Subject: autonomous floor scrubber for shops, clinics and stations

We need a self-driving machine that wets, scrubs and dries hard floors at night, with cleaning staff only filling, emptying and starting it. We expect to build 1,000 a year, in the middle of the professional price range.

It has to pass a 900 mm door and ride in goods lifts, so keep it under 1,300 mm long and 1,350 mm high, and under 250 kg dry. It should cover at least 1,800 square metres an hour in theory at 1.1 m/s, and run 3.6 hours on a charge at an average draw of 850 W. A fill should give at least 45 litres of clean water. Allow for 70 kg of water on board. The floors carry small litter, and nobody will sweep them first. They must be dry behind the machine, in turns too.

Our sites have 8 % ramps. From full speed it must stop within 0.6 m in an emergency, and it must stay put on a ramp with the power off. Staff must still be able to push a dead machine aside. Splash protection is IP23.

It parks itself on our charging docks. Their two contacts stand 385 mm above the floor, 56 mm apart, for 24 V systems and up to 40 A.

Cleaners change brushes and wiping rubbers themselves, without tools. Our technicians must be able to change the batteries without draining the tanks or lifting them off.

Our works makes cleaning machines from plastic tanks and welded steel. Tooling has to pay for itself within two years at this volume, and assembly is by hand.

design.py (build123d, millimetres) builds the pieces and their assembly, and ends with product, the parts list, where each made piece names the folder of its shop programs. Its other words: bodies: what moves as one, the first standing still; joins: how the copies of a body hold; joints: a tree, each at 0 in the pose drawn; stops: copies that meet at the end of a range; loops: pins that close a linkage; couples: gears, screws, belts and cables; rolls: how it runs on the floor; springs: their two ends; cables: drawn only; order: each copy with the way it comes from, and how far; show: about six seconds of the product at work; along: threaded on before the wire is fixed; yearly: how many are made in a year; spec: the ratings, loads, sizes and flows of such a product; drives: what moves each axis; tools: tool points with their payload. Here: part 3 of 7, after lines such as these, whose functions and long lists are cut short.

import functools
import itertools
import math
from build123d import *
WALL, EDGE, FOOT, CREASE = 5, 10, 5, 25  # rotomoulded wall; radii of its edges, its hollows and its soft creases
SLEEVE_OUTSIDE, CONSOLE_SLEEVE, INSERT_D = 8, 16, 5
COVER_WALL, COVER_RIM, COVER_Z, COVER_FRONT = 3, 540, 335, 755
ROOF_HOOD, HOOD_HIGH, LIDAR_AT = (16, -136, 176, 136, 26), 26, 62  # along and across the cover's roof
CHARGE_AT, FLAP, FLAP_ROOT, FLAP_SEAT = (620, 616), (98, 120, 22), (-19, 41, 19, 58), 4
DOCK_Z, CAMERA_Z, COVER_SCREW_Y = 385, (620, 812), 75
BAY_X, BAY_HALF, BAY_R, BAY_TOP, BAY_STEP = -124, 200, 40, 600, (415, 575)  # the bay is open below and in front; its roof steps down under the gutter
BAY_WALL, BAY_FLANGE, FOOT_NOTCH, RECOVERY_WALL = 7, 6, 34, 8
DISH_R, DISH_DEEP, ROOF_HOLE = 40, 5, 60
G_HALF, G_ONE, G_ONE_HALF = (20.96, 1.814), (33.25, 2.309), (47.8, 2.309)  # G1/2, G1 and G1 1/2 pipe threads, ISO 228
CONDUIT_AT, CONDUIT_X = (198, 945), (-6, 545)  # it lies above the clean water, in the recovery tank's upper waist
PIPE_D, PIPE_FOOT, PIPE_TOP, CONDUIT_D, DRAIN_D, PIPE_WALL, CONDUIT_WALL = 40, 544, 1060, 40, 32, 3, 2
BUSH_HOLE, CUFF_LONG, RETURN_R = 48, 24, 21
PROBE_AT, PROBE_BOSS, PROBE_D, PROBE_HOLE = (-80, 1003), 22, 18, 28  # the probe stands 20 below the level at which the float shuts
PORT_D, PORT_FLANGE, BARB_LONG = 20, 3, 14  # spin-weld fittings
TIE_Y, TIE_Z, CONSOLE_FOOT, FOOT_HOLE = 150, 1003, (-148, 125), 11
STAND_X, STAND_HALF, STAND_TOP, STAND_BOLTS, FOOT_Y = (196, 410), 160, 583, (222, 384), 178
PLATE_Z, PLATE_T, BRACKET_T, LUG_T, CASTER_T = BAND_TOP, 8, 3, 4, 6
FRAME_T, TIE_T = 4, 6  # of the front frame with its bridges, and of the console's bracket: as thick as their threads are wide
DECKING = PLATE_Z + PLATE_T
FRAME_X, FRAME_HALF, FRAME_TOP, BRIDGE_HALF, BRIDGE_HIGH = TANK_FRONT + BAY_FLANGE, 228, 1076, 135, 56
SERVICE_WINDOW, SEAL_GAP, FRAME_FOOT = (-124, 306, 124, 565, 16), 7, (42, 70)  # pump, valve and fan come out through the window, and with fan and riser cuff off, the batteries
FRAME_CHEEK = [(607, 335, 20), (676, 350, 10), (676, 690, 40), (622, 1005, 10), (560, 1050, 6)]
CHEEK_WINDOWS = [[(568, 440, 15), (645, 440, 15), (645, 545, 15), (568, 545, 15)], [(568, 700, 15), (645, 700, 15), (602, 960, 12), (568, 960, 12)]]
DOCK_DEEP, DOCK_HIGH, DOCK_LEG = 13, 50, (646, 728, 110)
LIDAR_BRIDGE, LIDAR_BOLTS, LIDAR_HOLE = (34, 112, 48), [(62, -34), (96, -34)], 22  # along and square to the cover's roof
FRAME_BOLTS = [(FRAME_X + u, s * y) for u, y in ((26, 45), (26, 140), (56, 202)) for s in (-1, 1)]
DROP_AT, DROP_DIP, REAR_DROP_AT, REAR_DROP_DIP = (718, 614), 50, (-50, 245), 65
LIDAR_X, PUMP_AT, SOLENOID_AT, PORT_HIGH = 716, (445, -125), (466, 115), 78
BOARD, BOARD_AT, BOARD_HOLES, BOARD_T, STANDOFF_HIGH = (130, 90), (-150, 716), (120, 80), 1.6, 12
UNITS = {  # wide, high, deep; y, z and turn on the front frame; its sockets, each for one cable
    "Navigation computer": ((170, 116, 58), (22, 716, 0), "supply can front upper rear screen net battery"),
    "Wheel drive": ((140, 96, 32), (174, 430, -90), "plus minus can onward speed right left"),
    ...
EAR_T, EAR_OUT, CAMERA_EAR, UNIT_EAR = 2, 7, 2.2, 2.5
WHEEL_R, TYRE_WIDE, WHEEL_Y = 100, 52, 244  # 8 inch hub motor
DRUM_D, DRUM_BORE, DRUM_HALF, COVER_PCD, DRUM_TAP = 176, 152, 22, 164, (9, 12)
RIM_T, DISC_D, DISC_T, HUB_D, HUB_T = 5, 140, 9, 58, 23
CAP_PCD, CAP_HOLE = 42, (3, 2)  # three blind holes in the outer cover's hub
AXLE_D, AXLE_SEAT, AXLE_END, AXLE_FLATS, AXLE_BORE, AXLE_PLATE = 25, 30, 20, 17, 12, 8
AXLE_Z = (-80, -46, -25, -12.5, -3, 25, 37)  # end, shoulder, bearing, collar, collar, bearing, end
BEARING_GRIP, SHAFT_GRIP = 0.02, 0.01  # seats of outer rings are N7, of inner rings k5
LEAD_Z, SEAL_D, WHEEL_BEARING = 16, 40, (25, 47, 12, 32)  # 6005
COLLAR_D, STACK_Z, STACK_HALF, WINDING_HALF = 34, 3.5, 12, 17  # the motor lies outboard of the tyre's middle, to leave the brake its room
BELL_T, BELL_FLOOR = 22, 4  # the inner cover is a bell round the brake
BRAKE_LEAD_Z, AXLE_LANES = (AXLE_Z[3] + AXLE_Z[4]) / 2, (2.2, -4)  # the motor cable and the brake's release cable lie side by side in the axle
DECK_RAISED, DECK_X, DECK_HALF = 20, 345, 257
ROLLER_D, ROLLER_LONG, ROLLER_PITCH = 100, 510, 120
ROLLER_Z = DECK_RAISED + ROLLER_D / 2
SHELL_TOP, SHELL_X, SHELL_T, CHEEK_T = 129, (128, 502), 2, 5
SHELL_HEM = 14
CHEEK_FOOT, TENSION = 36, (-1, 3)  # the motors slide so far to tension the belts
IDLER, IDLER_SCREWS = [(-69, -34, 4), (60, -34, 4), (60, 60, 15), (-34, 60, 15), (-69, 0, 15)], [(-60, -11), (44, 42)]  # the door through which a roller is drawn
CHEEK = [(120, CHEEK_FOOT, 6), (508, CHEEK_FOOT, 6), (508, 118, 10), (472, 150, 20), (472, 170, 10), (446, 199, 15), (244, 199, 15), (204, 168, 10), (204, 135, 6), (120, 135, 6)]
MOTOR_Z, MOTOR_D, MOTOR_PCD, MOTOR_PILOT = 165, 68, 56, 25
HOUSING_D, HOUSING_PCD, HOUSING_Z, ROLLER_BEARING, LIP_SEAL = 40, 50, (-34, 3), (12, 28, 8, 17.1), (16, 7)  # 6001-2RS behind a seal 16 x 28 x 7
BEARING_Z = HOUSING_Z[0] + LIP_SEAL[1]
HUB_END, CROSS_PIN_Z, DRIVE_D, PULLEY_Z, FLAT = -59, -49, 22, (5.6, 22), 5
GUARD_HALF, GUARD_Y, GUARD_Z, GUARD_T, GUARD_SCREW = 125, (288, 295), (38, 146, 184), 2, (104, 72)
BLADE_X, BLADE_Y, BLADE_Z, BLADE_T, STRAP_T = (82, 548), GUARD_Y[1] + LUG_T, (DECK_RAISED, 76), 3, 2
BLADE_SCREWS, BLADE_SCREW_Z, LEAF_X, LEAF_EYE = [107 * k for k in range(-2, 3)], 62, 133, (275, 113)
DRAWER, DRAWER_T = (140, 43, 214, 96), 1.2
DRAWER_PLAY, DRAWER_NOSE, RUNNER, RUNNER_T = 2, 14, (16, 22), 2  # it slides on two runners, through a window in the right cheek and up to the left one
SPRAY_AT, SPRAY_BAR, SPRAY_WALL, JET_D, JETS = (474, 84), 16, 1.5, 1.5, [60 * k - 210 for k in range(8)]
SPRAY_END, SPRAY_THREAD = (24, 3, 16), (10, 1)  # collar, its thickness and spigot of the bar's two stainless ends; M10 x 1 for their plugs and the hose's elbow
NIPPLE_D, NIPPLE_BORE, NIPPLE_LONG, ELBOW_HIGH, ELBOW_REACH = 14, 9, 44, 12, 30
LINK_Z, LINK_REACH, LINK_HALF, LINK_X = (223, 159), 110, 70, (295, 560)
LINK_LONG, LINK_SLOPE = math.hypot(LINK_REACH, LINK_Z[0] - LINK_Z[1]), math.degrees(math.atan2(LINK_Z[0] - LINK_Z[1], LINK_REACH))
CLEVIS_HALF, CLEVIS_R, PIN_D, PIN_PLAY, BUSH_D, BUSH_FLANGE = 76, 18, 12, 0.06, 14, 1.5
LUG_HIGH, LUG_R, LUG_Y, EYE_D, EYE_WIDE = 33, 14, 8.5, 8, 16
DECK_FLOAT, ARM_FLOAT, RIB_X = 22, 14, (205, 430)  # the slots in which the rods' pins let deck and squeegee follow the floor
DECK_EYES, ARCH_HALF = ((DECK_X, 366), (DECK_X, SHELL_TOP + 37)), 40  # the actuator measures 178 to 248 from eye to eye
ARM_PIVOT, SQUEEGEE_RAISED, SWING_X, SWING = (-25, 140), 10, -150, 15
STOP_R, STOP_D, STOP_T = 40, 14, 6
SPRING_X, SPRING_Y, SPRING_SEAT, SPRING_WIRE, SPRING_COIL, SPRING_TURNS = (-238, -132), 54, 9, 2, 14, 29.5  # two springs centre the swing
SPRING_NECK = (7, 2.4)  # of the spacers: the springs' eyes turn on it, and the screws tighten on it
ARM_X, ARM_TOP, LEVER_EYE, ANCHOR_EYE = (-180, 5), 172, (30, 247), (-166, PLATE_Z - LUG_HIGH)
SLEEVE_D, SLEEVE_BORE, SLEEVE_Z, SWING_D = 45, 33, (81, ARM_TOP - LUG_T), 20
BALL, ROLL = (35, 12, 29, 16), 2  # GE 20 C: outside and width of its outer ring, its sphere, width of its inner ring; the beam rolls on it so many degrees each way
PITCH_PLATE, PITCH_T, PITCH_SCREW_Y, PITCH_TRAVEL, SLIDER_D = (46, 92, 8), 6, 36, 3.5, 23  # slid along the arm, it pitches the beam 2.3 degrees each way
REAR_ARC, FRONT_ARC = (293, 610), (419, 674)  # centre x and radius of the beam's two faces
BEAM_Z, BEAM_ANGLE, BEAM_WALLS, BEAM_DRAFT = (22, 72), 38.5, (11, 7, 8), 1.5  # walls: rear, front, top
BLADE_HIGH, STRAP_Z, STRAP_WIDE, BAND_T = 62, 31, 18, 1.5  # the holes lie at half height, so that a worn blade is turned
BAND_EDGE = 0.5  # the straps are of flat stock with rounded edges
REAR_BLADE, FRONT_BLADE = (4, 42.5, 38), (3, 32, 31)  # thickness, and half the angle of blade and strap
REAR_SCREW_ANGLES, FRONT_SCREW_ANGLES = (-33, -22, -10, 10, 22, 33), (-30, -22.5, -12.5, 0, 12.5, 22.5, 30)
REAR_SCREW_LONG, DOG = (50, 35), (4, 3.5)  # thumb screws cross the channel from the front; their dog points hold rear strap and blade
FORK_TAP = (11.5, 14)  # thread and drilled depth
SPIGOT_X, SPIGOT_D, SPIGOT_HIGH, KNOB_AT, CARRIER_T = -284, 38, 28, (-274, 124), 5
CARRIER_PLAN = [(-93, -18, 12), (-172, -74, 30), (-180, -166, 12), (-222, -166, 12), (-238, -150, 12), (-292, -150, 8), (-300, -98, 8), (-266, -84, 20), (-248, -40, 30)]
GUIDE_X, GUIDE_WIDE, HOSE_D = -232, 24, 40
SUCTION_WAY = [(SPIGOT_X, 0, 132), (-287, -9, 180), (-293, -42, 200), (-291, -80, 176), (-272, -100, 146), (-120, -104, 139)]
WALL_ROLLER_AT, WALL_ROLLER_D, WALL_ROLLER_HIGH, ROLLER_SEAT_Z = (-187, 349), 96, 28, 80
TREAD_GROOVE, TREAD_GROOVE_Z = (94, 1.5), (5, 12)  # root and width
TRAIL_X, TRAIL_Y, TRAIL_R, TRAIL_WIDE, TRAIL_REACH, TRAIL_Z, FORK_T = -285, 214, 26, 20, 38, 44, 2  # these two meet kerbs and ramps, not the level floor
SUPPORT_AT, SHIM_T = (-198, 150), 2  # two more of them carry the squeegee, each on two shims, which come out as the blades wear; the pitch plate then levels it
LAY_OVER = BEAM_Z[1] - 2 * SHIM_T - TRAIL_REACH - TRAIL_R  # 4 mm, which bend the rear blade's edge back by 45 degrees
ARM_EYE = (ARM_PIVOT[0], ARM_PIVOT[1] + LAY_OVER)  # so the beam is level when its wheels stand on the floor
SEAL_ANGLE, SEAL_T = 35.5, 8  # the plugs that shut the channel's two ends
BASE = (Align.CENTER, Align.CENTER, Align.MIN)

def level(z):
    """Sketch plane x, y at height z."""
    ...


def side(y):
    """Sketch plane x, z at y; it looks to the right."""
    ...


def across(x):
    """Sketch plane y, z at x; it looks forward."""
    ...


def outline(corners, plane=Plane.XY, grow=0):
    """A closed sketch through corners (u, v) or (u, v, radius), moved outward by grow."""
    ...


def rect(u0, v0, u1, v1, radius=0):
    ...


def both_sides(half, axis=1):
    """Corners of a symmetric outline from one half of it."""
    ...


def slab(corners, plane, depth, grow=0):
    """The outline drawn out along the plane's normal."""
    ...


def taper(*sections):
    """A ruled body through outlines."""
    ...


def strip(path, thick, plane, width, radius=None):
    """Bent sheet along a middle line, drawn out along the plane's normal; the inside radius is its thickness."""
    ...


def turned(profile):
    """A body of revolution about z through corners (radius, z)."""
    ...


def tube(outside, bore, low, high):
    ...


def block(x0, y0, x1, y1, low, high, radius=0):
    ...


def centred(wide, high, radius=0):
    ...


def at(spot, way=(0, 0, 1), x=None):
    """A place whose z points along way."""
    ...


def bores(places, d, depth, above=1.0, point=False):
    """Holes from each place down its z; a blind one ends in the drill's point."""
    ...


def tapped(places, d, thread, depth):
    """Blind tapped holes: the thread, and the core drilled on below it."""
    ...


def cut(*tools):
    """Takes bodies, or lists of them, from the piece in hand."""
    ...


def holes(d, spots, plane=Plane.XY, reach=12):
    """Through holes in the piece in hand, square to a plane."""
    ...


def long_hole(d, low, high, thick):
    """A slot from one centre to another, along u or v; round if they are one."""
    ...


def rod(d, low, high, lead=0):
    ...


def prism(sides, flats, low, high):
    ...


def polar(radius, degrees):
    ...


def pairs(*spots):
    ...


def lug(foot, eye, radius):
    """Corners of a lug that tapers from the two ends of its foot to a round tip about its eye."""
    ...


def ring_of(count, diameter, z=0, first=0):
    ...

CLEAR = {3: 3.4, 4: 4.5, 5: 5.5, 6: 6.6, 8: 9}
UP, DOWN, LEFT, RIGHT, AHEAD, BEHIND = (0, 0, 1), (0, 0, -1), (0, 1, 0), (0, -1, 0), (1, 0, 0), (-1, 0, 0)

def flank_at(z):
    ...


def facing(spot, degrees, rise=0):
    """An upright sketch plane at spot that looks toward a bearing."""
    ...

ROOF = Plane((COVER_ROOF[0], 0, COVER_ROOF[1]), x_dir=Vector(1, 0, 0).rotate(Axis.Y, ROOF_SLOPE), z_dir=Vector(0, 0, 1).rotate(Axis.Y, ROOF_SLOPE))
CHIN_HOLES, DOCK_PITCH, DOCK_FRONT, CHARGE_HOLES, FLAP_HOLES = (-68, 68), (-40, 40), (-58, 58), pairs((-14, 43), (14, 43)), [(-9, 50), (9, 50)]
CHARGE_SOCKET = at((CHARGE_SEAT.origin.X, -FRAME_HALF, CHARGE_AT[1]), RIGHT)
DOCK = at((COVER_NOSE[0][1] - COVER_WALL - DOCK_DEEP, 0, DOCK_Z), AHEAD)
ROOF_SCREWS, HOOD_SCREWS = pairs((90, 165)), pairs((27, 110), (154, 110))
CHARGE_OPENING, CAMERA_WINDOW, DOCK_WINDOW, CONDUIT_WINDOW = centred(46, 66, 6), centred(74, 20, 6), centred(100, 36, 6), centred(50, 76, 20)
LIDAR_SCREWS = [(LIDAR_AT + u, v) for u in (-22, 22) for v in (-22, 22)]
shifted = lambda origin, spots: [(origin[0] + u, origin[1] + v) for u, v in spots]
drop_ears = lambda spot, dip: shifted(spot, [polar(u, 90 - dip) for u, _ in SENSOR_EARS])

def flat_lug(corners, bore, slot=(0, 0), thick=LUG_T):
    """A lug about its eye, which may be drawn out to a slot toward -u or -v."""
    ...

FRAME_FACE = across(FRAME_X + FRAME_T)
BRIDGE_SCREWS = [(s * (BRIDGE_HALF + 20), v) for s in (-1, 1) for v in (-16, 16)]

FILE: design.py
BOARD_SCREWS = pairs(*((s * BOARD_HOLES[0] / 2, BOARD_HOLES[1] / 2) for s in (-1, 1)))
CAMERA_SCREWS = [(-53, 0), (53, 0)]


def unit_ears(name):
    wide, high, _ = UNITS[name][0]
    return [(s * (wide / 2 + EAR_OUT), v) for s in (-1, 1) for v in ((10 - high / 2, high / 2 - 10) if high > 80 else (0,))]


UNIT_SEATS = {name: Pos(y, z) * Rot(0, 0, turn) for name, (_, (y, z, turn), _) in UNITS.items()}
UNIT_SCREWS = [tuple((seat * Pos(ear)).position)[:2] for name, seat in UNIT_SEATS.items() for ear in unit_ears(name)]
bulkhead_half = lambda z: flank_at(z) - 8 - COVER_WALL - SEAL_GAP
bulkhead = lambda foot: both_sides([(-bulkhead_half(foot), foot, 4), (-bulkhead_half(FRAME_TOP), FRAME_TOP, 27)], 0)
DOCK_BOLTS = [(DOCK_LEG[0] + 14, DOCK_Z + v) for v in (-12, 12)]
CHEEK_BOLTS = DOCK_BOLTS + [tuple(ROOF.from_local_coords((u, 0, w)))[::2] for u, w in LIDAR_BOLTS]


def make_front_frame():
    """A bulkhead that shuts the back of the front cover, with a foot."""
    x, t, foot, (middle, toe) = FRAME_X + FRAME_T / 2, FRAME_T, DECKING + 12, FRAME_FOOT
    with BuildPart() as frame:
        add([slab(bulkhead(COVER_Z - 4), across(FRAME_X), t), slab(rect(-FRAME_HALF, foot, FRAME_HALF, COVER_Z), across(FRAME_X), t)])
        add(strip([(FRAME_X + toe, DECKING + t / 2), (x, DECKING + t / 2), (x, foot + 1)], t, side(FRAME_HALF), 2 * FRAME_HALF))
        cut(block(FRAME_X + middle, -172, FRAME_X + toe + 20, 172, DECKING, DECKING + t, 12), slab(rect(*SERVICE_WINDOW), across(FRAME_X), t))
        holes(CLEAR[6], FRAME_BOLTS, level(DECKING))
        holes(CLEAR[8], [(y, TIE_Z) for y in (-TIE_Y, TIE_Y)], FRAME_FACE)
        holes(CONDUIT_D + 8, [CONDUIT_AT], FRAME_FACE)
        holes(PROBE_HOLE + 4, [PROBE_AT], FRAME_FACE)
        holes(4, UNIT_SCREWS + [spot for z in CAMERA_Z for spot in shifted((0, z), BRIDGE_SCREWS)], FRAME_FACE)
        holes(4.2, shifted(BOARD_AT, BOARD_SCREWS), FRAME_FACE)
    return frame.part


def make_frame_cheek():
    """Flat, in the robot's x and z; it braces the bulkhead, and carries the dock's and the lidar's bridges and the charging socket."""
    x, z, socket = FRAME_X + FRAME_T, DECKING + FRAME_T, (CHARGE_SOCKET.position.X, CHARGE_AT[1])
    with BuildPart() as cheek:
        extrude(outline([(x, z + 6), (x + 6, z), (FRAME_CHEEK[0][0], z), *FRAME_CHEEK, (x, FRAME_CHEEK[-1][1])]), FRAME_T)
        cut([slab(window, level(0), FRAME_T) for window in CHEEK_WINDOWS])
        holes(CLEAR[6], CHEEK_BOLTS)
        holes(38, [socket])
        holes(4, shifted(socket, CHARGE_HOLES))
    return cheek.part


def make_dock_bridge():
    """From cheek to cheek; it takes the push of the dock."""
    (rear, knee, flat), y, x = DOCK_LEG, FRAME_HALF + TIE_T / 2, DOCK.position.X - TIE_T / 2
    with BuildPart() as bridge:
        add(strip(both_sides([(rear, -y), (knee, -y), (x, -flat)]), TIE_T, level(DOCK_Z - DOCK_HIGH / 2), DOCK_HIGH))
        holes(CLEAR[6], DOCK_BOLTS, side(0), FRAME_HALF + 10)
        holes(22, [(0, 0)], Plane(DOCK))
        holes(CLEAR[6], [(u, 0) for u in DOCK_PITCH], Plane(DOCK))
    return bridge.part


def make_lidar_bridge():
    """From cheek to cheek under the cover's roof; the top lidar stays on it when the cover comes off."""
    (rear, front, deep), y = LIDAR_BRIDGE, FRAME_HALF - 1.5 * FRAME_T
    with BuildPart() as bridge:
        add(strip(both_sides([(-y, -deep), (-y, -COVER_WALL - FRAME_T / 2)], 0), FRAME_T, across(rear), front - rear))
        holes(CLEAR[6], LIDAR_BOLTS, side(0), FRAME_HALF)
        holes(LIDAR_HOLE, [(LIDAR_AT, 0)])
        holes(CLEAR[3], LIDAR_SCREWS)
        holes(4, ROOF_SCREWS)
    return bridge.part


def make_sensor_bridge():
    """On the face of the frame; it carries a depth camera, and the cover."""
    t, y = FRAME_T, BRIDGE_HALF - FRAME_T / 2
    top = COVER_FRONT - COVER_WALL - FRAME_FACE.origin.X
    with BuildPart() as bridge:
        add(strip(both_sides([(-BRIDGE_HALF - 31, t / 2), (-y, t / 2), (-y, top - t / 2)], 0), t, side(BRIDGE_HIGH / 2), BRIDGE_HIGH))
        cut(slab(CAMERA_WINDOW, level(top - t), t))
        holes(CLEAR[4], BRIDGE_SCREWS)
        holes(4, [(-COVER_SCREW_Y, 0), (COVER_SCREW_Y, 0), *CAMERA_SCREWS], level(top))
        holes(4, [(z - CAMERA_Z[0], x - FRAME_FACE.origin.X) for x, z in drop_ears(DROP_AT, DROP_DIP)], across(0), BRIDGE_HALF + 1)
    return bridge.part


def make_controller_board():
    with BuildPart() as board:
        extrude(outline(centred(*BOARD, 3)), BOARD_T)
        holes(3.2, BOARD_SCREWS)
    return board.part


# ---------------------------------------------------------------- hub motors, about the middle of the tyre, z outward
LEAD_HOLES = [at((0, COLLAR_D / 2, z), LEFT) for z in (LEAD_Z, BRAKE_LEAD_Z)]  # both lie open beside the brake and the stator once these are pressed on


def make_wheel_axle():
    """The brake's seat is knurled for its torque."""
    end, shoulder, inner, back, collar, outer, tip = AXLE_Z
    r, seat, thread = (AXLE_D + SHAFT_GRIP) / 2, AXLE_SEAT / 2, AXLE_END / 2
    with BuildPart() as axle:
        add(turned([(0, end), (thread - 1.2, end), (thread, end + 1.2), (thread, shoulder - 3), (thread - 1.1, shoulder - 3), (thread - 1.1, shoulder), (r - 0.5, shoulder), (r, shoulder + 1),
                    (r, inner), (seat - 0.5, inner), (seat, inner + 0.5), (seat, back), (COLLAR_D / 2, back), (COLLAR_D / 2, collar), (seat, collar), (seat, outer - 0.5), (seat - 0.5, outer),
                    (r, outer), (r, tip - 1), (r - 0.5, tip), (0, tip)]))
        cut([block(s * AXLE_FLATS / 2, -20, s * 20, 20, end, shoulder) for s in (-1, 1)])
        cut(rod(AXLE_BORE, end, tip), bores(LEAD_HOLES, 7, COLLAR_D / 2))
    return axle.part


DRUM_FACES = [Pos(0, 0, DRUM_HALF), Rot(180, 0, 0) * Pos(0, 0, DRUM_HALF)]
COVER_HOLES, CAP_HOLES = ring_of(8, COVER_PCD, first=10), ring_of(3, CAP_PCD, HUB_T, -20)


def make_wheel_drum():
    """The rotor's back iron and the wheel's rim."""
    r, bore, z = DRUM_D / 2, DRUM_BORE / 2, DRUM_HALF
    with BuildPart() as drum:
        add(turned(both_sides([(bore, 1.5 - z), (bore + 0.6, -z), (r - 0.5, -z), (r, 0.5 - z)])))
        cut(tapped([face * hole for face in DRUM_FACES for hole in COVER_HOLES], 4, *DRUM_TAP))
    return drum.part


SPIGOT_LONG, RECESS = 6, (66, 3)
RING_GROOVE = (DRUM_BORE / 2 - 1.2, -4.2, -2.2)  # for an O-ring of 1.5


def wheel_cover(thick, floor):
    """On the face of the drum; floor closes the hub, or opens it for the seal."""
    spigot, seat, deep = DRUM_BORE / 2 - 0.03, WHEEL_BEARING[1] / 2 - BEARING_GRIP / 2, RECESS[1] + WHEEL_BEARING[2]
    root, low, high = RING_GROOVE
    rim, disc = DRUM_D / 2 - 0.3, DISC_D / 2
    with BuildPart() as cover:
        add(turned([(RECESS[0], -SPIGOT_LONG), (spigot - 0.5, -SPIGOT_LONG), (spigot, 0.5 - SPIGOT_LONG), (spigot, low), (root, low), (root, high), (spigot, high), (spigot, 0),
                    (rim, 0), (rim, RIM_T, 1), (disc + 1.5, RIM_T), (disc, thick, 1.5), *floor,
                    (SEAL_D / 2, deep), (seat, deep), (seat, RECESS[1] + 0.5), (seat + 0.5, RECESS[1]), RECESS]))
        holes(CLEAR[4], [hole.position for hole in COVER_HOLES])
    return cover.part


def make_outer_wheel_cover():
    with BuildPart() as cover:
        add(wheel_cover(DISC_T, [(HUB_D / 2 + 1, DISC_T, 1), (HUB_D / 2, HUB_T, 3), (0, HUB_T), (0, HUB_T - 4), (SEAL_D / 2, HUB_T - 4)]))
        cut(bores(CAP_HOLES, *CAP_HOLE, point=True))
    return cover.part


def inner_cover_blank():
    return wheel_cover(BELL_T, [(HUB_D / 2, BELL_T), (HUB_D / 2 - 1, HUB_T), (SEAL_D / 2 + 0.5, HUB_T), (SEAL_D / 2, HUB_T - 0.5)])


def make_inner_wheel_cover():
    """The brake's magnet lies in the ring round its bearing."""
    with BuildPart() as cover:
        add(inner_cover_blank())
        cut(tube(2 * RECESS[0], HUB_D, 0, BELL_T - BELL_FLOOR))
    return cover.part


def make_tyre():
    bore, half = DRUM_D / 2 + 0.02, TYRE_WIDE / 2
    with BuildPart() as tyre:
        add(turned([(bore, -half), (WHEEL_R - 0.6, -half, 7), (WHEEL_R, 0, 300), (WHEEL_R - 0.6, half, 7), (bore, half)]))
    return tyre.part

# ---------------------------------------------------------------- brush deck
CHEEK_Y = DECK_HALF + CHEEK_T
ROLLER_X = (DECK_X - ROLLER_PITCH / 2, DECK_X + ROLLER_PITCH / 2)

MOTOR_HOLES, HOUSING_HOLES = ring_of(4, MOTOR_PCD, first=45), ring_of(4, HOUSING_PCD, first=45)
IDLER_HOLES = [Pos(spot) for spot in IDLER_SCREWS]
GUARD_SCREWS = [(s * GUARD_SCREW[0], GUARD_SCREW[1]) for s in (-1, 1)]
around = lambda origin, places: shifted(origin, [tuple(place.position)[:2] for place in places])


def make_deck_shell():
    """Both walls end in an open hem, turned inward."""
    (rear, front), top = SHELL_X, SHELL_TOP - SHELL_T / 2
    hem = lambda x, foot, way: [(x + way * 3 * SHELL_T, foot + SHELL_HEM), (x + way * 3 * SHELL_T, foot + SHELL_T / 2), (x, foot + SHELL_T / 2)]
    with BuildPart() as shell:
        add(strip([*hem(rear, DRAWER[1], 1), (rear, top), (front - 12, top), (front, top - 12), *hem(front, DRAWER[1] + 8, -1)[::-1]], SHELL_T, side(DECK_HALF), 2 * DECK_HALF))
        holes(NIPPLE_D + 0.4, [(SPRAY_AT[0], SOLENOID_AT[1])], level(top))
    return shell.part


def deck_cheek(driven, idler, *windows):
    """Flat, in the robot's x and z: one roller is driven from this side, the other is drawn out through it."""
    with BuildPart() as cheek:
        extrude(outline(CHEEK), CHEEK_T)
        cut([slab(window, level(0), CHEEK_T) for window in windows])
        cut(Pos(idler, ROLLER_Z) * rod(ROLLER_D + 4, 0, CHEEK_T), block(idler - 42, 0, idler + 42, ROLLER_Z, 0, CHEEK_T))
        holes(HOUSING_D + 0.2, [(driven, ROLLER_Z)])
        holes(SPRAY_END[2] + 0.3, [SPRAY_AT])
        for d, spots in ((MOTOR_PILOT + 0.2, [(DECK_X, MOTOR_Z)]), (CLEAR[5], around((DECK_X, MOTOR_Z), MOTOR_HOLES))):
            cut([long_hole(d, *shifted(spot, [(0, v) for v in TENSION]), CHEEK_T) for spot in spots])
        holes(4, around((driven, ROLLER_Z), HOUSING_HOLES))
        holes(5, [(idler + math.copysign(1, idler - driven) * hole.position.X, ROLLER_Z + hole.position.Y) for hole in IDLER_HOLES])
    return cheek.part


def make_right_cheek():
    x0, low, x1, high = DRAWER
    return deck_cheek(*ROLLER_X, rect(x0 - DRAWER_PLAY, low - 0.5, x1 + DRAWER_PLAY, high + DRAWER_PLAY, 1))


def make_left_cheek():
    return deck_cheek(*ROLLER_X[::-1])


def make_idler_plate():
    with BuildPart() as plate:
        extrude(outline(IDLER), LUG_T)
        holes(HOUSING_D + 0.2, [(0, 0)])
        holes(4, [hole.position for hole in HOUSING_HOLES])
        holes(CLEAR[5], [hole.position for hole in IDLER_HOLES])
    return plate.part


def make_deck_lug():
    """About its eye; its two tails stiffen the shell from clevis to clevis."""
    (rear, front), foot = (x - DECK_X for x in RIB_X), SHELL_TOP - DECK_EYES[1][1]
    return flat_lug([(rear, foot), (front, foot), (front, foot + 12, 3), (LUG_R, foot + 22, 6), (LUG_R, LUG_R, LUG_R), (-LUG_R, LUG_R, LUG_R), (-LUG_R, foot + 22, 6), (rear, foot + 12, 3)], EYE_D + 0.25, (0, -DECK_FLOAT))


SPRAY_HALF = DECK_HALF - SPRAY_END[1]


def make_spray_bar():
    with BuildPart() as bar:
        extrude(outline(centred(SPRAY_BAR, SPRAY_BAR, 2), side(SPRAY_HALF)), 2 * SPRAY_HALF)
        cut(slab(centred(SPRAY_BAR, SPRAY_BAR, 2), side(SPRAY_HALF), 2 * SPRAY_HALF, -SPRAY_WALL))
        holes(NIPPLE_BORE, [(0, SOLENOID_AT[1])], level(SPRAY_BAR / 2), 3)
        holes(JET_D, [(0, y) for y in JETS], level(-SPRAY_BAR / 2), 3)
    return bar.part


def make_spray_end():
    """On the cheek's inner face. It keeps the water off the mild steel; with both plugs out, the bar is rodded through."""
    (collar, thick, spigot), bore = SPRAY_END, SPRAY_THREAD[0] / 2
    with BuildPart() as end:
        add(turned([(bore, -thick), (collar / 2, -thick), (collar / 2, 0), (spigot / 2, 0), (spigot / 2, CHEEK_T - 0.5), (spigot / 2 - 0.5, CHEEK_T), (bore, CHEEK_T)]))
    return end.part


NIPPLE_TAP = 12


def make_spray_nipple():
    with BuildPart() as nipple:
        add(tube(NIPPLE_D, NIPPLE_BORE, 0, NIPPLE_LONG))
        cut(rod(SPRAY_THREAD[0], NIPPLE_LONG - NIPPLE_TAP, NIPPLE_LONG))
    return nipple.part


def make_lift_yoke():
    """About its upper pin; the two arms of a parallel link in one piece."""
    r, y, top = CLEVIS_R - 3, LINK_HALF - LUG_T / 2, 32
    arm = [(r, -r, r), (r, r, r), (-25, r, 3), (-25, top), (25 - LINK_LONG, top), (25 - LINK_LONG, r, 3), (-LINK_LONG - r, r, r), (-LINK_LONG - r, -r, r)]
    with BuildPart() as yoke:
        add(strip(both_sides([(-y, -r), (-y, top - LUG_T / 2)], 0), LUG_T, across(-LINK_LONG - r), LINK_LONG + 2 * r))
        add(slab(arm, side(90), 180), mode=Mode.INTERSECT)
        holes(BUSH_D, [(0, 0), (-LINK_LONG, 0)], side(0), 90)
    return yoke.part


CLIPS = {12: (9, 18.5, 1.1), 8: (6, 12, 0.7)}  # DIN 6799 for a pin: groove, outside, thickness
EYE_WASHER = (16, 8.4, 1.6)  # ISO 7089 M8
PIN_GROOVE, EYE_GROOVE = CLEVIS_HALF + 0.4, 2 * (LUG_Y + LUG_T) + EYE_WASHER[2] + 0.4


def grooved_end(d, groove):
    """Corners of a pin's end, from the groove for its E-clip to the axis."""
    r, root, far = (d - PIN_PLAY) / 2, CLIPS[d][0] / 2, groove + CLIPS[d][2] + 0.05
    return [(r, groove), (root, groove), (root, far), (r, far), (r, far + 2.2), (r - 0.8, far + 3), (0, far + 3)]


def make_pivot_pin():
    with BuildPart() as pin:
        add(turned(both_sides(grooved_end(PIN_D, PIN_GROOVE))))
    return pin.part


def make_eye_pin():
    with BuildPart() as pin:
        add(turned([(0, -2.5), (5.8, -2.5), (5.8, 0), ((EYE_D - PIN_PLAY) / 2, 0), *grooved_end(EYE_D, EYE_GROOVE)]))
    return pin.part


def make_bearing_housing():
    """On the cheek's outer face; it reaches into the roller's core."""
    (low, high), r, seat, wide = HOUSING_Z, HOUSING_D / 2, ROLLER_BEARING[1] / 2 - BEARING_GRIP / 2, ROLLER_BEARING[2]
    flange = HOUSING_PCD / 2 + 4.7
    with BuildPart() as housing:
        add(turned([(seat + 0.4, low), (r - 1, low), (r, low + 1), (r, 0), (flange, 0), (flange, high - 0.4), (flange - 0.4, high), (seat + 0.4, high), (seat, high - 0.4),
                    (seat, high - wide), (seat - 2, high - wide), (seat - 2, BEARING_Z + wide), (seat, BEARING_Z + wide), (seat, low + 0.4)]))
        holes(CLEAR[4], [hole.position for hole in HOUSING_HOLES])
    return housing.part


def make_roller_hub():
    """Its cross pin drives the roller; its flat takes the pulley."""
    r, hub, (low, high), (root, _, thick) = (PIN_D + SHAFT_GRIP) / 2, DRIVE_D / 2, HOUSING_Z, CLIPS[PIN_D]
    near, far, tip, lip = high + 0.1, high + thick + 0.15, PULLEY_Z[1], LIP_SEAL[0] / 2
    with BuildPart() as shaft:
        add(turned([(0, HUB_END), (hub - 2, HUB_END), (hub, HUB_END + 2), (hub, low - 2), (lip, low - 2), (lip, BEARING_Z - 0.6), (lip - 0.6, BEARING_Z), (r, BEARING_Z), (r, near), (root / 2, near), (root / 2, far), (r, far),
                    (r, tip - 0.5), (r - 0.5, tip), (0, tip)]))
        cut(block(FLAT, -r, r, r, *PULLEY_Z))
        holes(6, [(0, CROSS_PIN_Z)], side(0))
    return shaft.part


def make_belt_guard():
    """Shut above and at both ends. With the side blade it makes a door, which is lifted off when two thumb screws are slackened."""
    (top_y, face_y), (foot, knee, top), t = GUARD_Y, GUARD_Z, GUARD_T
    x, y, edge, waist = GUARD_HALF - t / 2, t / 2 - face_y, -CHEEK_Y - 3.5, knee - 6
    end = [(edge, waist), (2 * t + 2 - face_y, waist), (2 * t + 2 - face_y, knee), (t + 1 - top_y, top - t), (edge, top - t)]
    with BuildPart() as guard:
        add(strip(both_sides([(-x, edge), (-x, y)], 0), t, level(foot), waist - foot))
        add(strip([(y, waist), (y, knee), (t / 2 - top_y, top), (edge, top)], t, across(2 * t - GUARD_HALF), 2 * GUARD_HALF - 4 * t))
        add([slab(end, across(u), t) for u in (-GUARD_HALF, GUARD_HALF - t)])
        holes(CLEAR[4], GUARD_SCREWS, side(-face_y))
        holes(6, [(s * (BLADE_MIDDLE + u - DECK_X), BLADE_SCREW_Z) for u in BLADE_SCREWS[2:4] for s in (-1, 1)], side(-face_y))  # for the tips of the strap's screws
    return guard.part


BLADE_LONG, BLADE_MIDDLE = BLADE_X[1] - BLADE_X[0], sum(BLADE_X) / 2
CARRIER_Y = BLADE_Y - LUG_T


def blade_strip(low, high, thick, bore, more=(), radius=2):
    """Flat, about the middle of the side blade and the floor."""
    with BuildPart() as piece:
        extrude(outline(rect(-BLADE_LONG / 2, low, BLADE_LONG / 2, high, radius)), thick)
        holes(bore, [*((x, BLADE_SCREW_Z) for x in BLADE_SCREWS), *more])
    return piece.part


def make_blade_carrier():
    return blade_strip(BLADE_SCREW_Z - 16, BLADE_Z[1] + 6, LUG_T, 4, shifted((DECK_X - BLADE_MIDDLE, 0), GUARD_SCREWS))


def make_side_blade():
    return blade_strip(*BLADE_Z, BLADE_T, CLEAR[4])


def make_side_strap():
    return blade_strip(BLADE_SCREW_Z - 13, BLADE_SCREW_Z + 13, STRAP_T, CLEAR[4])


def make_blade_leaf():
    """It hooks over its thumb screw; x outward."""
    reach, low = CARRIER_Y - LEAF_EYE[0], BLADE_SCREW_Z + 5 - LEAF_EYE[1]
    return flat_lug([(reach, low), (reach, 12, 12), (-11, 12, 11), (-11, -10, 3), (5, -10), (8, low, 3)], CLEAR[5], (0, -14))


def make_leaf_lug():
    reach = CHEEK_Y - LEAF_EYE[0]
    return flat_lug([(reach, -13), (11, -13, 8), (11, 13, 8), (reach, 13)], 5, thick=CHEEK_T)


DRAWER_TIP = DECK_HALF - 1.5


def make_debris_drawer():  # 2 L
    """The tops of its walls fall away at the far end, to lead it in."""
    x0, low, x1, high = DRAWER
    t = DRAWER_T
    with BuildPart() as drawer:
        add(strip([(x0 + t / 2, high), (x0 + t / 2, low + t / 2), (x1 - t / 2, low + t / 2), (x1 - t / 2, high - 4)], t, side(DRAWER_TIP), DRAWER_TIP + CHEEK_Y))
        cut(slab([(DRAWER_TIP, high - DRAWER_NOSE), (DRAWER_TIP, high), (DRAWER_TIP - 2 * DRAWER_NOSE, high)], across(x0), x1 - x0))
        holes(3.5, [((x0 + x1) / 2 + u, 24 * k) for u in (-15, 15) for k in range(-9, 10)], level(low))
    return drawer.part


def make_drawer_runner():
    """About the middle of the drawer's underside."""
    (wide, high), x, z = RUNNER, (DRAWER[2] - DRAWER[0] + RUNNER_T) / 2 + DRAWER_PLAY, -RUNNER_T / 2
    with BuildPart() as runner:
        add(strip([(x - wide, z), (x, z), (x, z + high)], RUNNER_T, side(DECK_HALF), 2 * DECK_HALF))
    return runner.part


def make_drawer_end():
    x0, low, x1, high = DRAWER
    with BuildPart() as end:
        extrude(outline([(x0, low, 2 * DRAWER_T), (x1, low, 2 * DRAWER_T), (x1, high - DRAWER_NOSE + 2), (x0, high - DRAWER_NOSE + 2)], grow=-DRAWER_T), DRAWER_T)
    return end.part


def make_drawer_front():
    """The side door stands before its pull, and keeps the drawer in."""
    (x0, low, x1, high), t = DRAWER, DRAWER_T
    with BuildPart() as front:
        add(strip([(x1 + 4, t / 2), (x0 - 6, t / 2), (x0 - 6, CARRIER_Y - CHEEK_Y - 0.5)], t, side(high + 2), high - low + 6))
    return front.part


# ---------------------------------------------------------------- squeegee, drawn level
def make_squeegee_arm():
    y, foot = LINK_HALF - LUG_T / 2, ARM_EYE[1] - CLEVIS_R
    flank = [(ARM_X[0], ARM_TOP), (ARM_X[0], ARM_TOP - 34, 4), (ARM_PIVOT[0] - 30, foot, 20), (ARM_X[1], foot, 16), (ARM_X[1], ARM_TOP)]
    with BuildPart() as arm:
        add(strip(both_sides([(-y, foot), (-y, ARM_TOP - LUG_T / 2)], 0), LUG_T, across(ARM_X[0]), ARM_X[1] - ARM_X[0]))
        add(slab(flank, side(90), 180), mode=Mode.INTERSECT)
        holes(BUSH_D, [ARM_EYE], side(0), 90)
        holes(SLEEVE_BORE, [(SWING_X, 0)], level(ARM_TOP))
        holes(5, pairs((SWING_X, PITCH_SCREW_Y)), level(ARM_TOP))
        holes(7, pairs((SPRING_X[1], SPRING_Y)), level(ARM_TOP))  # the driver's way to the springs' screws
    return arm.part


def make_lift_lever():
    foot, toe, back = ARM_TOP - LEVER_EYE[1], ARM_X[1] - LEVER_EYE[0] - 2, -ARM_FLOAT - LUG_R
    return flat_lug([(toe, foot), (LUG_R, -LUG_R, 20), (LUG_R, LUG_R, LUG_R), (back, LUG_R, LUG_R), (back, -LUG_R - 8, 20), (toe - 40, foot)], EYE_D + 0.25, (-ARM_FLOAT, 0))


BALL_Z, PITCH_TOP = SLEEVE_Z[0] + BALL[1] / 2, ARM_TOP + PITCH_T


def make_swing_sleeve():
    """The swing pin stands free in it, in a spherical bearing at its foot."""
    r, bore, seat = SLEEVE_D / 2, SLEEVE_BORE / 2, BALL[0] / 2 - BEARING_GRIP / 2
    with BuildPart() as sleeve:
        add(turned([(seat + 0.5, 0), (r, 0), (r, SLEEVE_Z[1] - SLEEVE_Z[0]), (bore, SLEEVE_Z[1] - SLEEVE_Z[0]), (bore, BALL[1]), (seat, BALL[1]), (seat, 0.5)]))
    return sleeve.part


def make_pitch_plate():
    """The top of the swing pin runs across in its slot, so that the beam rolls with the floor; where it is clamped along the arm sets the blades' pitch."""
    play = (PITCH_TOP - BALL_Z) * math.tan(math.radians(ROLL)) - 0.1
    with BuildPart() as plate:
        extrude(outline(centred(*PITCH_PLATE)), PITCH_T)
        cut(long_hole(SLIDER_D + 0.25, (0, -play), (0, play), PITCH_T))
        cut([long_hole(CLEAR[5], (-PITCH_TRAVEL, y), (PITCH_TRAVEL, y), PITCH_T) for y in (-PITCH_SCREW_Y, PITCH_SCREW_Y)])
    return plate.part


def make_stop_plate():
    """About the swing axis, at the foot of the sleeve."""
    with BuildPart() as plate:
        x, ear, r = SPRING_X[1] - SWING_X, -SPRING_Y - 11, SLEEVE_D / 2 + 8
        extrude(outline(both_sides([(-r, -r, 24), (x - 12, -r, 5), (x - 12, ear, 11), (x + 12, ear, 11), (x + 12, -r, 5), (STOP_R + 15, -r, 16)])), STOP_T)
        holes(5, pairs((x, SPRING_Y)))
        holes(SLEEVE_D + 0.3, [(0, 0)])
        with BuildSketch():
            SlotArc(Edge.make_circle(STOP_R, Plane.XY, -SWING + 0.8, SWING - 0.8), STOP_D + 1.2)
        extrude(amount=STOP_T, mode=Mode.SUBTRACT)
    return plate.part


CARRIER_TOP, STOP_LONG = BEAM_Z[1] + CARRIER_T, SLEEVE_Z[0] + STOP_T + 1 - BEAM_Z[1]
FORK_HOLES = [Pos(0, v) for v in (-7, 7)]
SUPPORT_SEATS = [at((*spot, BEAM_Z[1]), DOWN, LEFT) for spot in pairs(SUPPORT_AT)]
SLIDER_Z = PITCH_TOP + 0.8
SWING_SHOULDER = SLIDER_Z + BUSH_FLANGE


def make_swing_pin():
    r, low, collar, top = SWING_D / 2 - 0.02, BEAM_Z[1], BALL_Z - BALL[3] / 2, SWING_SHOULDER
    with BuildPart() as pin:
        add(turned([(0, low), (7.5, low), (8, low + 0.5), (8, CARRIER_TOP), (12, CARRIER_TOP), (12, collar), (r, collar), (r, top - 1), (r - 0.6, top), (3.9, top), (3.9, top + 2.5),
                    (5, top + 2.5), (5, top + 15), (4, top + 16), (0, top + 16)]))
    return pin.part


def make_stop_pin():
    with BuildPart() as pin:
        Cylinder(STOP_D / 2, STOP_LONG, align=BASE)
    return pin.part


def make_squeegee_carrier():
    """The knobs sit in open slots, so that a snagged beam pulls free."""
    x, y = KNOB_AT
    with BuildPart() as carrier:
        extrude(outline(both_sides(CARRIER_PLAN)), CARRIER_T)
        cut([block(x - 50, s * y - 4.5, x + 4.5, s * y + 4.5, 0, CARRIER_T, 4.5) for s in (-1, 1)])
        holes(16.3, [(SWING_X, 0)])
        holes(STOP_D + 0.3, [(SWING_X + STOP_R, 0)])
        holes(5, [tuple((seat * hole).position)[:2] for seat in SUPPORT_SEATS for hole in FORK_HOLES] + pairs((SPRING_X[0], SPRING_Y)))
    return carrier.part


def make_hose_guide():
    _, y, z = SUCTION_WAY[-1]
    r = HOSE_D / 2 + 5
    with BuildPart() as guide:
        add(strip([(y - r, CARRIER_TOP), (y - r, z + 12), (y - 12, z + r), (y + 12, z + r), (y + r + 4, z + 8)], BRACKET_T, across(0), GUIDE_WIDE))
    return guide.part


BEAM_SLOPE = math.tan(math.radians(BEAM_DRAFT))
rear_wall = lambda z, inward=0: REAR_ARC[1] - inward - (z - BEAM_Z[0]) * BEAM_SLOPE
front_wall = lambda z, inward=0: FRONT_ARC[1] + inward + (z - BEAM_Z[0]) * BEAM_SLOPE


def on_arc(arc, radius, degrees, z=STRAP_Z):
    """A place on one of the beam's arcs, its z toward the centre."""
    x, y = polar(radius, 180 + degrees)
    return at((arc[0] + x, y, z), (-x, -y, 0))


REAR_SEAT, FRONT_SEAT = rear_wall(STRAP_Z, BEAM_WALLS[0]), front_wall(STRAP_Z)


def front_reach(radius, degrees):
    """How far an arc about the front centre lies from the rear centre."""
    along, aside = polar(FRONT_ARC[0] - REAR_ARC[0], degrees)
    return math.sqrt(radius ** 2 - aside ** 2) - along


REAR_TAPS = [on_arc(REAR_ARC, front_reach(FRONT_SEAT, a), a) for a in REAR_SCREW_ANGLES]
REAR_HOLES = [(a, DOG[0] + 0.5) for a in REAR_SCREW_ANGLES]
STRAP_HOLES = [(a, CLEAR[5]) for a in FRONT_SCREW_ANGLES] + [(math.degrees(math.asin(-tap.position.Y / FRONT_SEAT)), 8) for tap in REAR_TAPS]
FRONT_TAPS = [on_arc(FRONT_ARC, FRONT_SEAT, a) for a in FRONT_SCREW_ANGLES]
FORK_SEATS = [facing((TRAIL_X, s * TRAIL_Y, TRAIL_Z), 180, BEAM_DRAFT).location for s in (-1, 1)]


def beam_body(rear=0, front=0, low=BEAM_Z[0], high=BEAM_Z[1], longer=0):
    """The beam's outside, or with its walls the channel in it."""
    cone = lambda arc, radius: Pos(arc[0], 0) * turned([(0, low), (radius(low), low), (radius(high), high), (0, high)])
    x, y = polar(800, 180 + BEAM_ANGLE + longer)
    ends = taper(*(outline(both_sides([(REAR_ARC[0], 0), (REAR_ARC[0] + x, y), (-600, y)]), level(z), (BEAM_Z[0] - z) * 2.2 * BEAM_SLOPE) for z in (low - 1, high + 1)))
    return (cone(REAR_ARC, lambda z: rear_wall(z, rear)) - cone(FRONT_ARC, lambda z: front_wall(z, front))) & ends


def boss(spot, d, root, tip):
    return Pos(*spot) * turned([(0, root), (d / 2, root), (d / 2 - abs(tip - root) * 2 * BEAM_SLOPE, tip), (0, tip)])


def beam_channel(low=BEAM_Z[0] - 1, longer=2):
    rear, front, top = BEAM_WALLS
    channel = beam_body(rear, front, low, BEAM_Z[1] - top, longer)
    channel = channel.fillet(2, channel.faces().sort_by(Axis.Z)[-1].edges().filter_by(GeomType.CIRCLE))
    return channel.cut(*(boss(spot, 18, BEAM_Z[1] - 2, BEAM_Z[1] - 18) for spot in pairs(KNOB_AT)))


@functools.cache
def beam_casting():
    """As it leaves the die."""
    low, high = BEAM_Z
    with BuildPart() as beam:
        add(beam_body())
        fillet(beam.faces().sort_by(Axis.Z)[-1].edges().filter_by(GeomType.CIRCLE), 4)
        add([boss(spot, 22, high - 3, ROLLER_SEAT_Z) for spot in pairs(WALL_ROLLER_AT)])
        add(boss((SPIGOT_X, 0), SPIGOT_D + 0.8, high - 1, high + SPIGOT_HIGH))
        add([taper(*(outline(rect(TRAIL_X, y - 14, TRAIL_X + 17, y + 14, 2), level(z), (TRAIL_Z - z) * BEAM_SLOPE) for z in (low, TRAIL_Z + 17))) for y in (-TRAIL_Y, TRAIL_Y)])
        cut(beam_channel(), boss((SPIGOT_X, 0), SPIGOT_D - 8, high - 12, high + SPIGOT_HIGH + 1))
    return beam.part


def make_squeegee_beam():
    with BuildPart() as beam:
        add(beam_casting())
        cut(bores(REAR_TAPS, 6, BEAM_WALLS[1] + 2, 2), bores(FRONT_TAPS, 4, BEAM_WALLS[1] + 2, 2))
        cut(tapped([seat * hole for seat in FORK_SEATS for hole in FORK_HOLES], 5, *FORK_TAP))
        holes(8, pairs(KNOB_AT), level(BEAM_Z[1]), 20)
        holes(8, pairs(WALL_ROLLER_AT), level(ROLLER_SEAT_Z), 17)
    return beam.part


def curved_strip(arc, outer, thick, half, low, high, screws, edge=0):
    """A strip bent about the centre of one of the beam's arcs, with its screw holes."""
    with BuildPart() as piece:
        add(Pos(arc[0], 0) * Rot(0, 0, 180 - half) * Solid.revolve(outline(rect(outer - thick, low, outer, high, edge), Plane.XZ), 2 * half, Axis.Z))
        cut(*(bores([on_arc(arc, outer, a)], d, 1, thick + 1) for a, d in screws))
    return piece.part


STRAP_EDGES = (STRAP_Z - STRAP_WIDE / 2, STRAP_Z + STRAP_WIDE / 2)
FRONT_EDGES = (LAY_OVER / 2, BLADE_HIGH - LAY_OVER / 2)  # the front blade lays over less than the rear one
NOTCH_ANGLES, NOTCH = range(-28, 29, 7), (6, 10)


def make_rear_blade():
    return curved_strip(REAR_ARC, REAR_SEAT, *REAR_BLADE[:2], 0, BLADE_HIGH, REAR_HOLES)


def make_rear_strap():
    return curved_strip(REAR_ARC, REAR_SEAT - REAR_BLADE[0], BAND_T, REAR_BLADE[2], *STRAP_EDGES, REAR_HOLES, BAND_EDGE)


def make_front_blade():
    with BuildPart() as blade:
        add(curved_strip(FRONT_ARC, FRONT_SEAT, *FRONT_BLADE[:2], *FRONT_EDGES, STRAP_HOLES))
        cut([on_arc(FRONT_ARC, FRONT_SEAT, a, 0) * slab(centred(NOTCH[0], 2 * NOTCH[1]), level(-2), 8) for a in NOTCH_ANGLES])
    return blade.part


def make_front_strap():
    return curved_strip(FRONT_ARC, FRONT_SEAT - FRONT_BLADE[0], BAND_T, FRONT_BLADE[2], *STRAP_EDGES, STRAP_HOLES, BAND_EDGE)


def seal_corners():
    """The channel's section from the front blade to the rear one, by radius of the rear arc; drawn a little into both."""
    (low, high), top = BEAM_Z, BEAM_Z[1] - BEAM_WALLS[2]
    front = lambda radius: round(front_reach(radius, SEAL_ANGLE) - 0.3, 1)
    blade, wall, inner = round(REAR_SEAT - REAR_BLADE[0] + 0.3, 1), round(rear_wall(top, BEAM_WALLS[0]), 1), front(front_wall(low, BEAM_WALLS[1]))
    return [(front(FRONT_SEAT), LAY_OVER), (blade, LAY_OVER), (blade, BLADE_HIGH), (wall, BLADE_HIGH), (wall, top, 2), (inner + 1, top, 2), (inner, low), (front(FRONT_SEAT), low)]


def make_end_seal():
    with BuildPart() as seal:
        extrude(outline(seal_corners()), SEAL_T)
    return seal.part


FORK_HALF = TRAIL_WIDE / 2 + 0.5 + FORK_T


def make_wheel_shim():
    with BuildPart() as shim:
        extrude(outline(centred(2 * FORK_HALF, 28, 2)), SHIM_T)
        holes(CLEAR[5], [hole.position for hole in FORK_HOLES])
    return shim.part


def make_trailing_fork():
    """On its pad, z rearward."""
    x = FORK_HALF - FORK_T / 2
    flank = [(-14, -1), (14, -1), *lug([(-14, 6), (14, 6)], (0, TRAIL_REACH), 11)[1:], (-14, 6)]
    with BuildPart() as fork:
        add(strip(both_sides([(-x, TRAIL_REACH + 12), (-x, FORK_T / 2)], 0), FORK_T, side(14), 28))
        add(slab(flank, across(-20), 40), mode=Mode.INTERSECT)
        holes(CLEAR[6], [(0, TRAIL_REACH)], across(0), 20)
        holes(CLEAR[5], [hole.position for hole in FORK_HOLES], reach=FORK_T)
    return fork.part


def make_trailing_wheel():
    half = TRAIL_WIDE / 2
    with BuildPart() as wheel:
        add(turned(both_sides([(5.15, 0), (5.3, -half), (8.2, -half), (8.6, -1.75, 1), (TRAIL_R - 4.4, -1.75, 1), (TRAIL_R - 3.8, -half), (TRAIL_R - 0.3, -half, 2.5), (TRAIL_R, 0)])))
    return wheel.part


def wall_roller_moulding():
    r, high = WALL_ROLLER_D / 2, WALL_ROLLER_HIGH
    with BuildPart() as roller:
        add(turned([(8.4, 0), (10.6, 0), (10.9, high - 12, 1), (r - 11.6, high - 12, 3), (r - 11, high - 3, 1), (r - 3.5, high - 3, 1), (r - 3, 0),
                    (r, 0), (r - 0.5, high, 3), (r - 14, high, 2), (r - 14.6, high - 9, 1), (10.8, high - 9, 1), (10.6, high), (8.15, high)]))
    return roller.part


def make_wall_roller():
    root, wide = TREAD_GROOVE
    with BuildPart() as roller:
        add(wall_roller_moulding())
        cut([tube(WALL_ROLLER_D + 2, root, z, z + wide) for z in TREAD_GROOVE_Z])
    return roller.part

# ---------------------------------------------------------------- standard parts
HEADS = {"ISO4762": {3: (5.5, 3, 2.5), 4: (7, 4, 3), 5: (8.5, 5, 4), 6: (10, 6, 5), 8: (13, 8, 6)},  # diameter, height, key
         "ISO7380": {3: (5.7, 1.65, 2), 4: (7.6, 2.2, 2.5), 5: (9.5, 2.75, 3), 6: (10.5, 3.3, 4), 8: (14, 4.4, 5)}}
LOCK_NUTS = {6: (10, 5.2, 7), 8: (13, 6.8, 9.2), 10: (16, 8.4, 11.4), 20: (30, 18, 24)}  # ISO 7040: flats, hexagon, height


def shank(d, long):
    return [(0, -long), (d * 0.38, -long), (d / 2, d * 0.12 - long), (d / 2, 0)]


@functools.cache
def screw(kind, d, long):
    head, high, key = HEADS[kind][d]
    crown = [(head / 2, 0.9 * high), (head / 2 - 0.1 * high, high)] if kind == "ISO4762" else [(head / 2, 0.2 * high), (0.41 * head, 0.7 * high), (0.29 * head, high)]
    return turned([*shank(d, long), (head / 2, 0), *crown, (0, high)]) - prism(6, key, 0.45 * high, high)


@functools.cache
def tapping_screw(long):
    body = turned([(0, -long), (0.4, -long), (2.1, 3.4 - long), (2.1, 0), (4, 0), (4, 2), (2.6, 3.5), (0, 3.5)])
    return body.cut(block(-2, -0.5, 2, 0.5, 1.5, 4), block(-0.5, -2, 0.5, 2, 1.5, 4))


def nut(d, flats, high):
    return prism(6, flats, 0, high) - rod(d, 0, high)


def insert(long):
    return tube(INSERT_D, 4, -long, 0)


def lock_nut(d):
    flats, hexagon, high = LOCK_NUTS[d]
    return nut(d, flats, hexagon) + turned([(d / 2, hexagon), (flats / 2 - 0.5, hexagon), (0.4 * flats, high), (d / 2, high)])


def dome_nut():
    return prism(6, 13, 0, 6.4) + turned([(0, 6.4), (6.15, 6.4), (6.15, 16, 6.1), (0, 16)]) - rod(8, 0, 9.6)


def e_clip(pin):
    groove, outside, thick = CLIPS[pin]
    return tube(outside, groove, 0, thick) - block(0, -0.41 * groove, outside, 0.41 * groove, 0, thick)


def ring(outside, bore, low, high, lead=0.4):
    """A ring with lead-in chamfers."""
    r, b = outside / 2, bore / 2
    return turned([(b, low + lead), (b + lead, low), (r - lead, low), (r, low + lead), (r, high - lead), (r - lead, high), (b + lead, high), (b, high - lead)])


def inner_ring(bearing):
    return ring(bearing[3], bearing[0], 0, bearing[2], 0.3)


def outer_ring(bearing):
    return ring(bearing[1], bearing[3] + 0.2, 0, bearing[2], 0.3)


def ball_inner():
    return (Solid.make_sphere(BALL[2] / 2 - 0.02) & rod(BALL[0], -BALL[3] / 2, BALL[3] / 2)) - rod(SWING_D, -BALL[3], BALL[3])


def ball_outer():
    return rod(BALL[0], -BALL[1] / 2, BALL[1] / 2, 0.5) - Solid.make_sphere(BALL[2] / 2)


def o_ring(bore, cord):
    return Solid.make_torus((bore + cord) / 2, cord / 2)


def flanged_bush(bore, outside, flange, long):
    return turned([(bore / 2, -long), (outside / 2 - 0.3, -long), (outside / 2 + 0.02, 0.6 - long), (outside / 2 + 0.02, 0), (flange / 2, 0), (flange / 2, BUSH_FLANGE), (bore / 2, BUSH_FLANGE)])


def thumb_screw(long):
    return turned([*shank(5, long), (5, 0), (5, 7.5), (0, 7.5)]) + prism(20, 19.8, 7.5, 11.5)


def flat_thumb_screw(long):
    return turned([*shank(4, long), (0, 0)]) + prism(20, 15.8, 0, 3.5)


def dog_screw(long):
    return turned([(0, -long - DOG[1]), (DOG[0] / 2 - 0.5, -long - DOG[1]), (DOG[0] / 2, 0.5 - long - DOG[1]), (DOG[0] / 2, -long), (3, -long), (3, 0), (6, 0), (6, 6), (0, 6)]) + prism(20, 19.8, 6, 11)


SPRING_RISE = SLEEVE_Z[0] + STOP_T - CARRIER_TOP


def centring_spring():
    """From its eye on the carrier to its eye on the stop plate."""
    long, eye, r, steps = SPRING_X[1] - SPRING_X[0], (SPRING_NECK[0] + 0.2 + SPRING_WIRE) / 2, SPRING_COIL / 2, round(8 * SPRING_TURNS)
    hook = [(*polar(eye, a), 0) for a in range(30, 271, 30)] + [(4, -eye - 0.5, 0), (8.5, 0.8 - r, 0)]
    coil = [(12 + (long - 24) * k / steps, -polar(r, 45 * k)[0], polar(r, 45 * k)[1] + SPRING_RISE * k / steps) for k in range(1, steps)]
    wire = Edge.make_spline([*hook, *coil, *((long - x, -y, SPRING_RISE) for x, y, _ in hook[::-1])])
    return Solid.sweep(Plane(wire @ 0, z_dir=wire % 0) * Face(Wire.make_circle(SPRING_WIRE / 2)), Wire([wire.trim(k / 32, (k + 1) / 32) for k in range(32)]))


def star_knob():
    star = rod(42, 20, 36, 2).cut(*(place * rod(15, 19, 37) for place in ring_of(6, 47)))
    return turned([*shank(8, 20), (9, 0), (10, 20), (0, 20)]) + star


def weld_boss(flange):
    return turned([(0, -16), (PORT_D / 2 - 1, -16), (PORT_D / 2, -WALL), (PORT_D / 2, 0), (15, 0), (15, flange), (4, flange), (4, -12), (0, -12)])


def weld_barb(outside=PORT_D):
    r, end, tip = PORT_D / 2, outside / 2, PORT_FLANGE + BARB_LONG
    return turned([(7, -7), (r, -7), (r, 0), (15, 0), (15, PORT_FLANGE), (end, PORT_FLANGE), (end, tip - 3), (end - 1, tip), (7, tip)])

def pipe_bush():
    """Welded round a standpipe, and to the recovery tank's floor from both sides."""
    r, bore, low = BUSH_HOLE / 2, PIPE_D / 2, STAND_TOP - BAY_TOP
    return turned([(bore, RECOVERY_WALL + 4), (r, RECOVERY_WALL + 4), (r, 0), (35, 0), (35, -PORT_FLANGE), (r, -PORT_FLANGE), (r, low), (G_ONE_HALF[0] / 2, low), (G_ONE_HALF[0] / 2, low - 15), (bore, low - 15)])


def roof_grommet():
    """On the floor of a dish; the back nut squeezes it between the bush's flange and the stand."""
    r, bore, top, low = ROOF_HOLE / 2, BUSH_HOLE / 2 - 0.5, DISH_DEEP - PORT_FLANGE + 0.5, STAND_TOP - BAY_TOP + DISH_DEEP
    return turned([(bore, low), (DISH_R, low), (DISH_R, -BAY_WALL), (r, -BAY_WALL), (r, 0), (r + 2.5, 0), (r + 2.5, top), (bore, top)])


def weld_socket(outside, bore, low, high):
    return tube(outside, bore, low, 0) + tube(outside + 8, bore, 0, high)
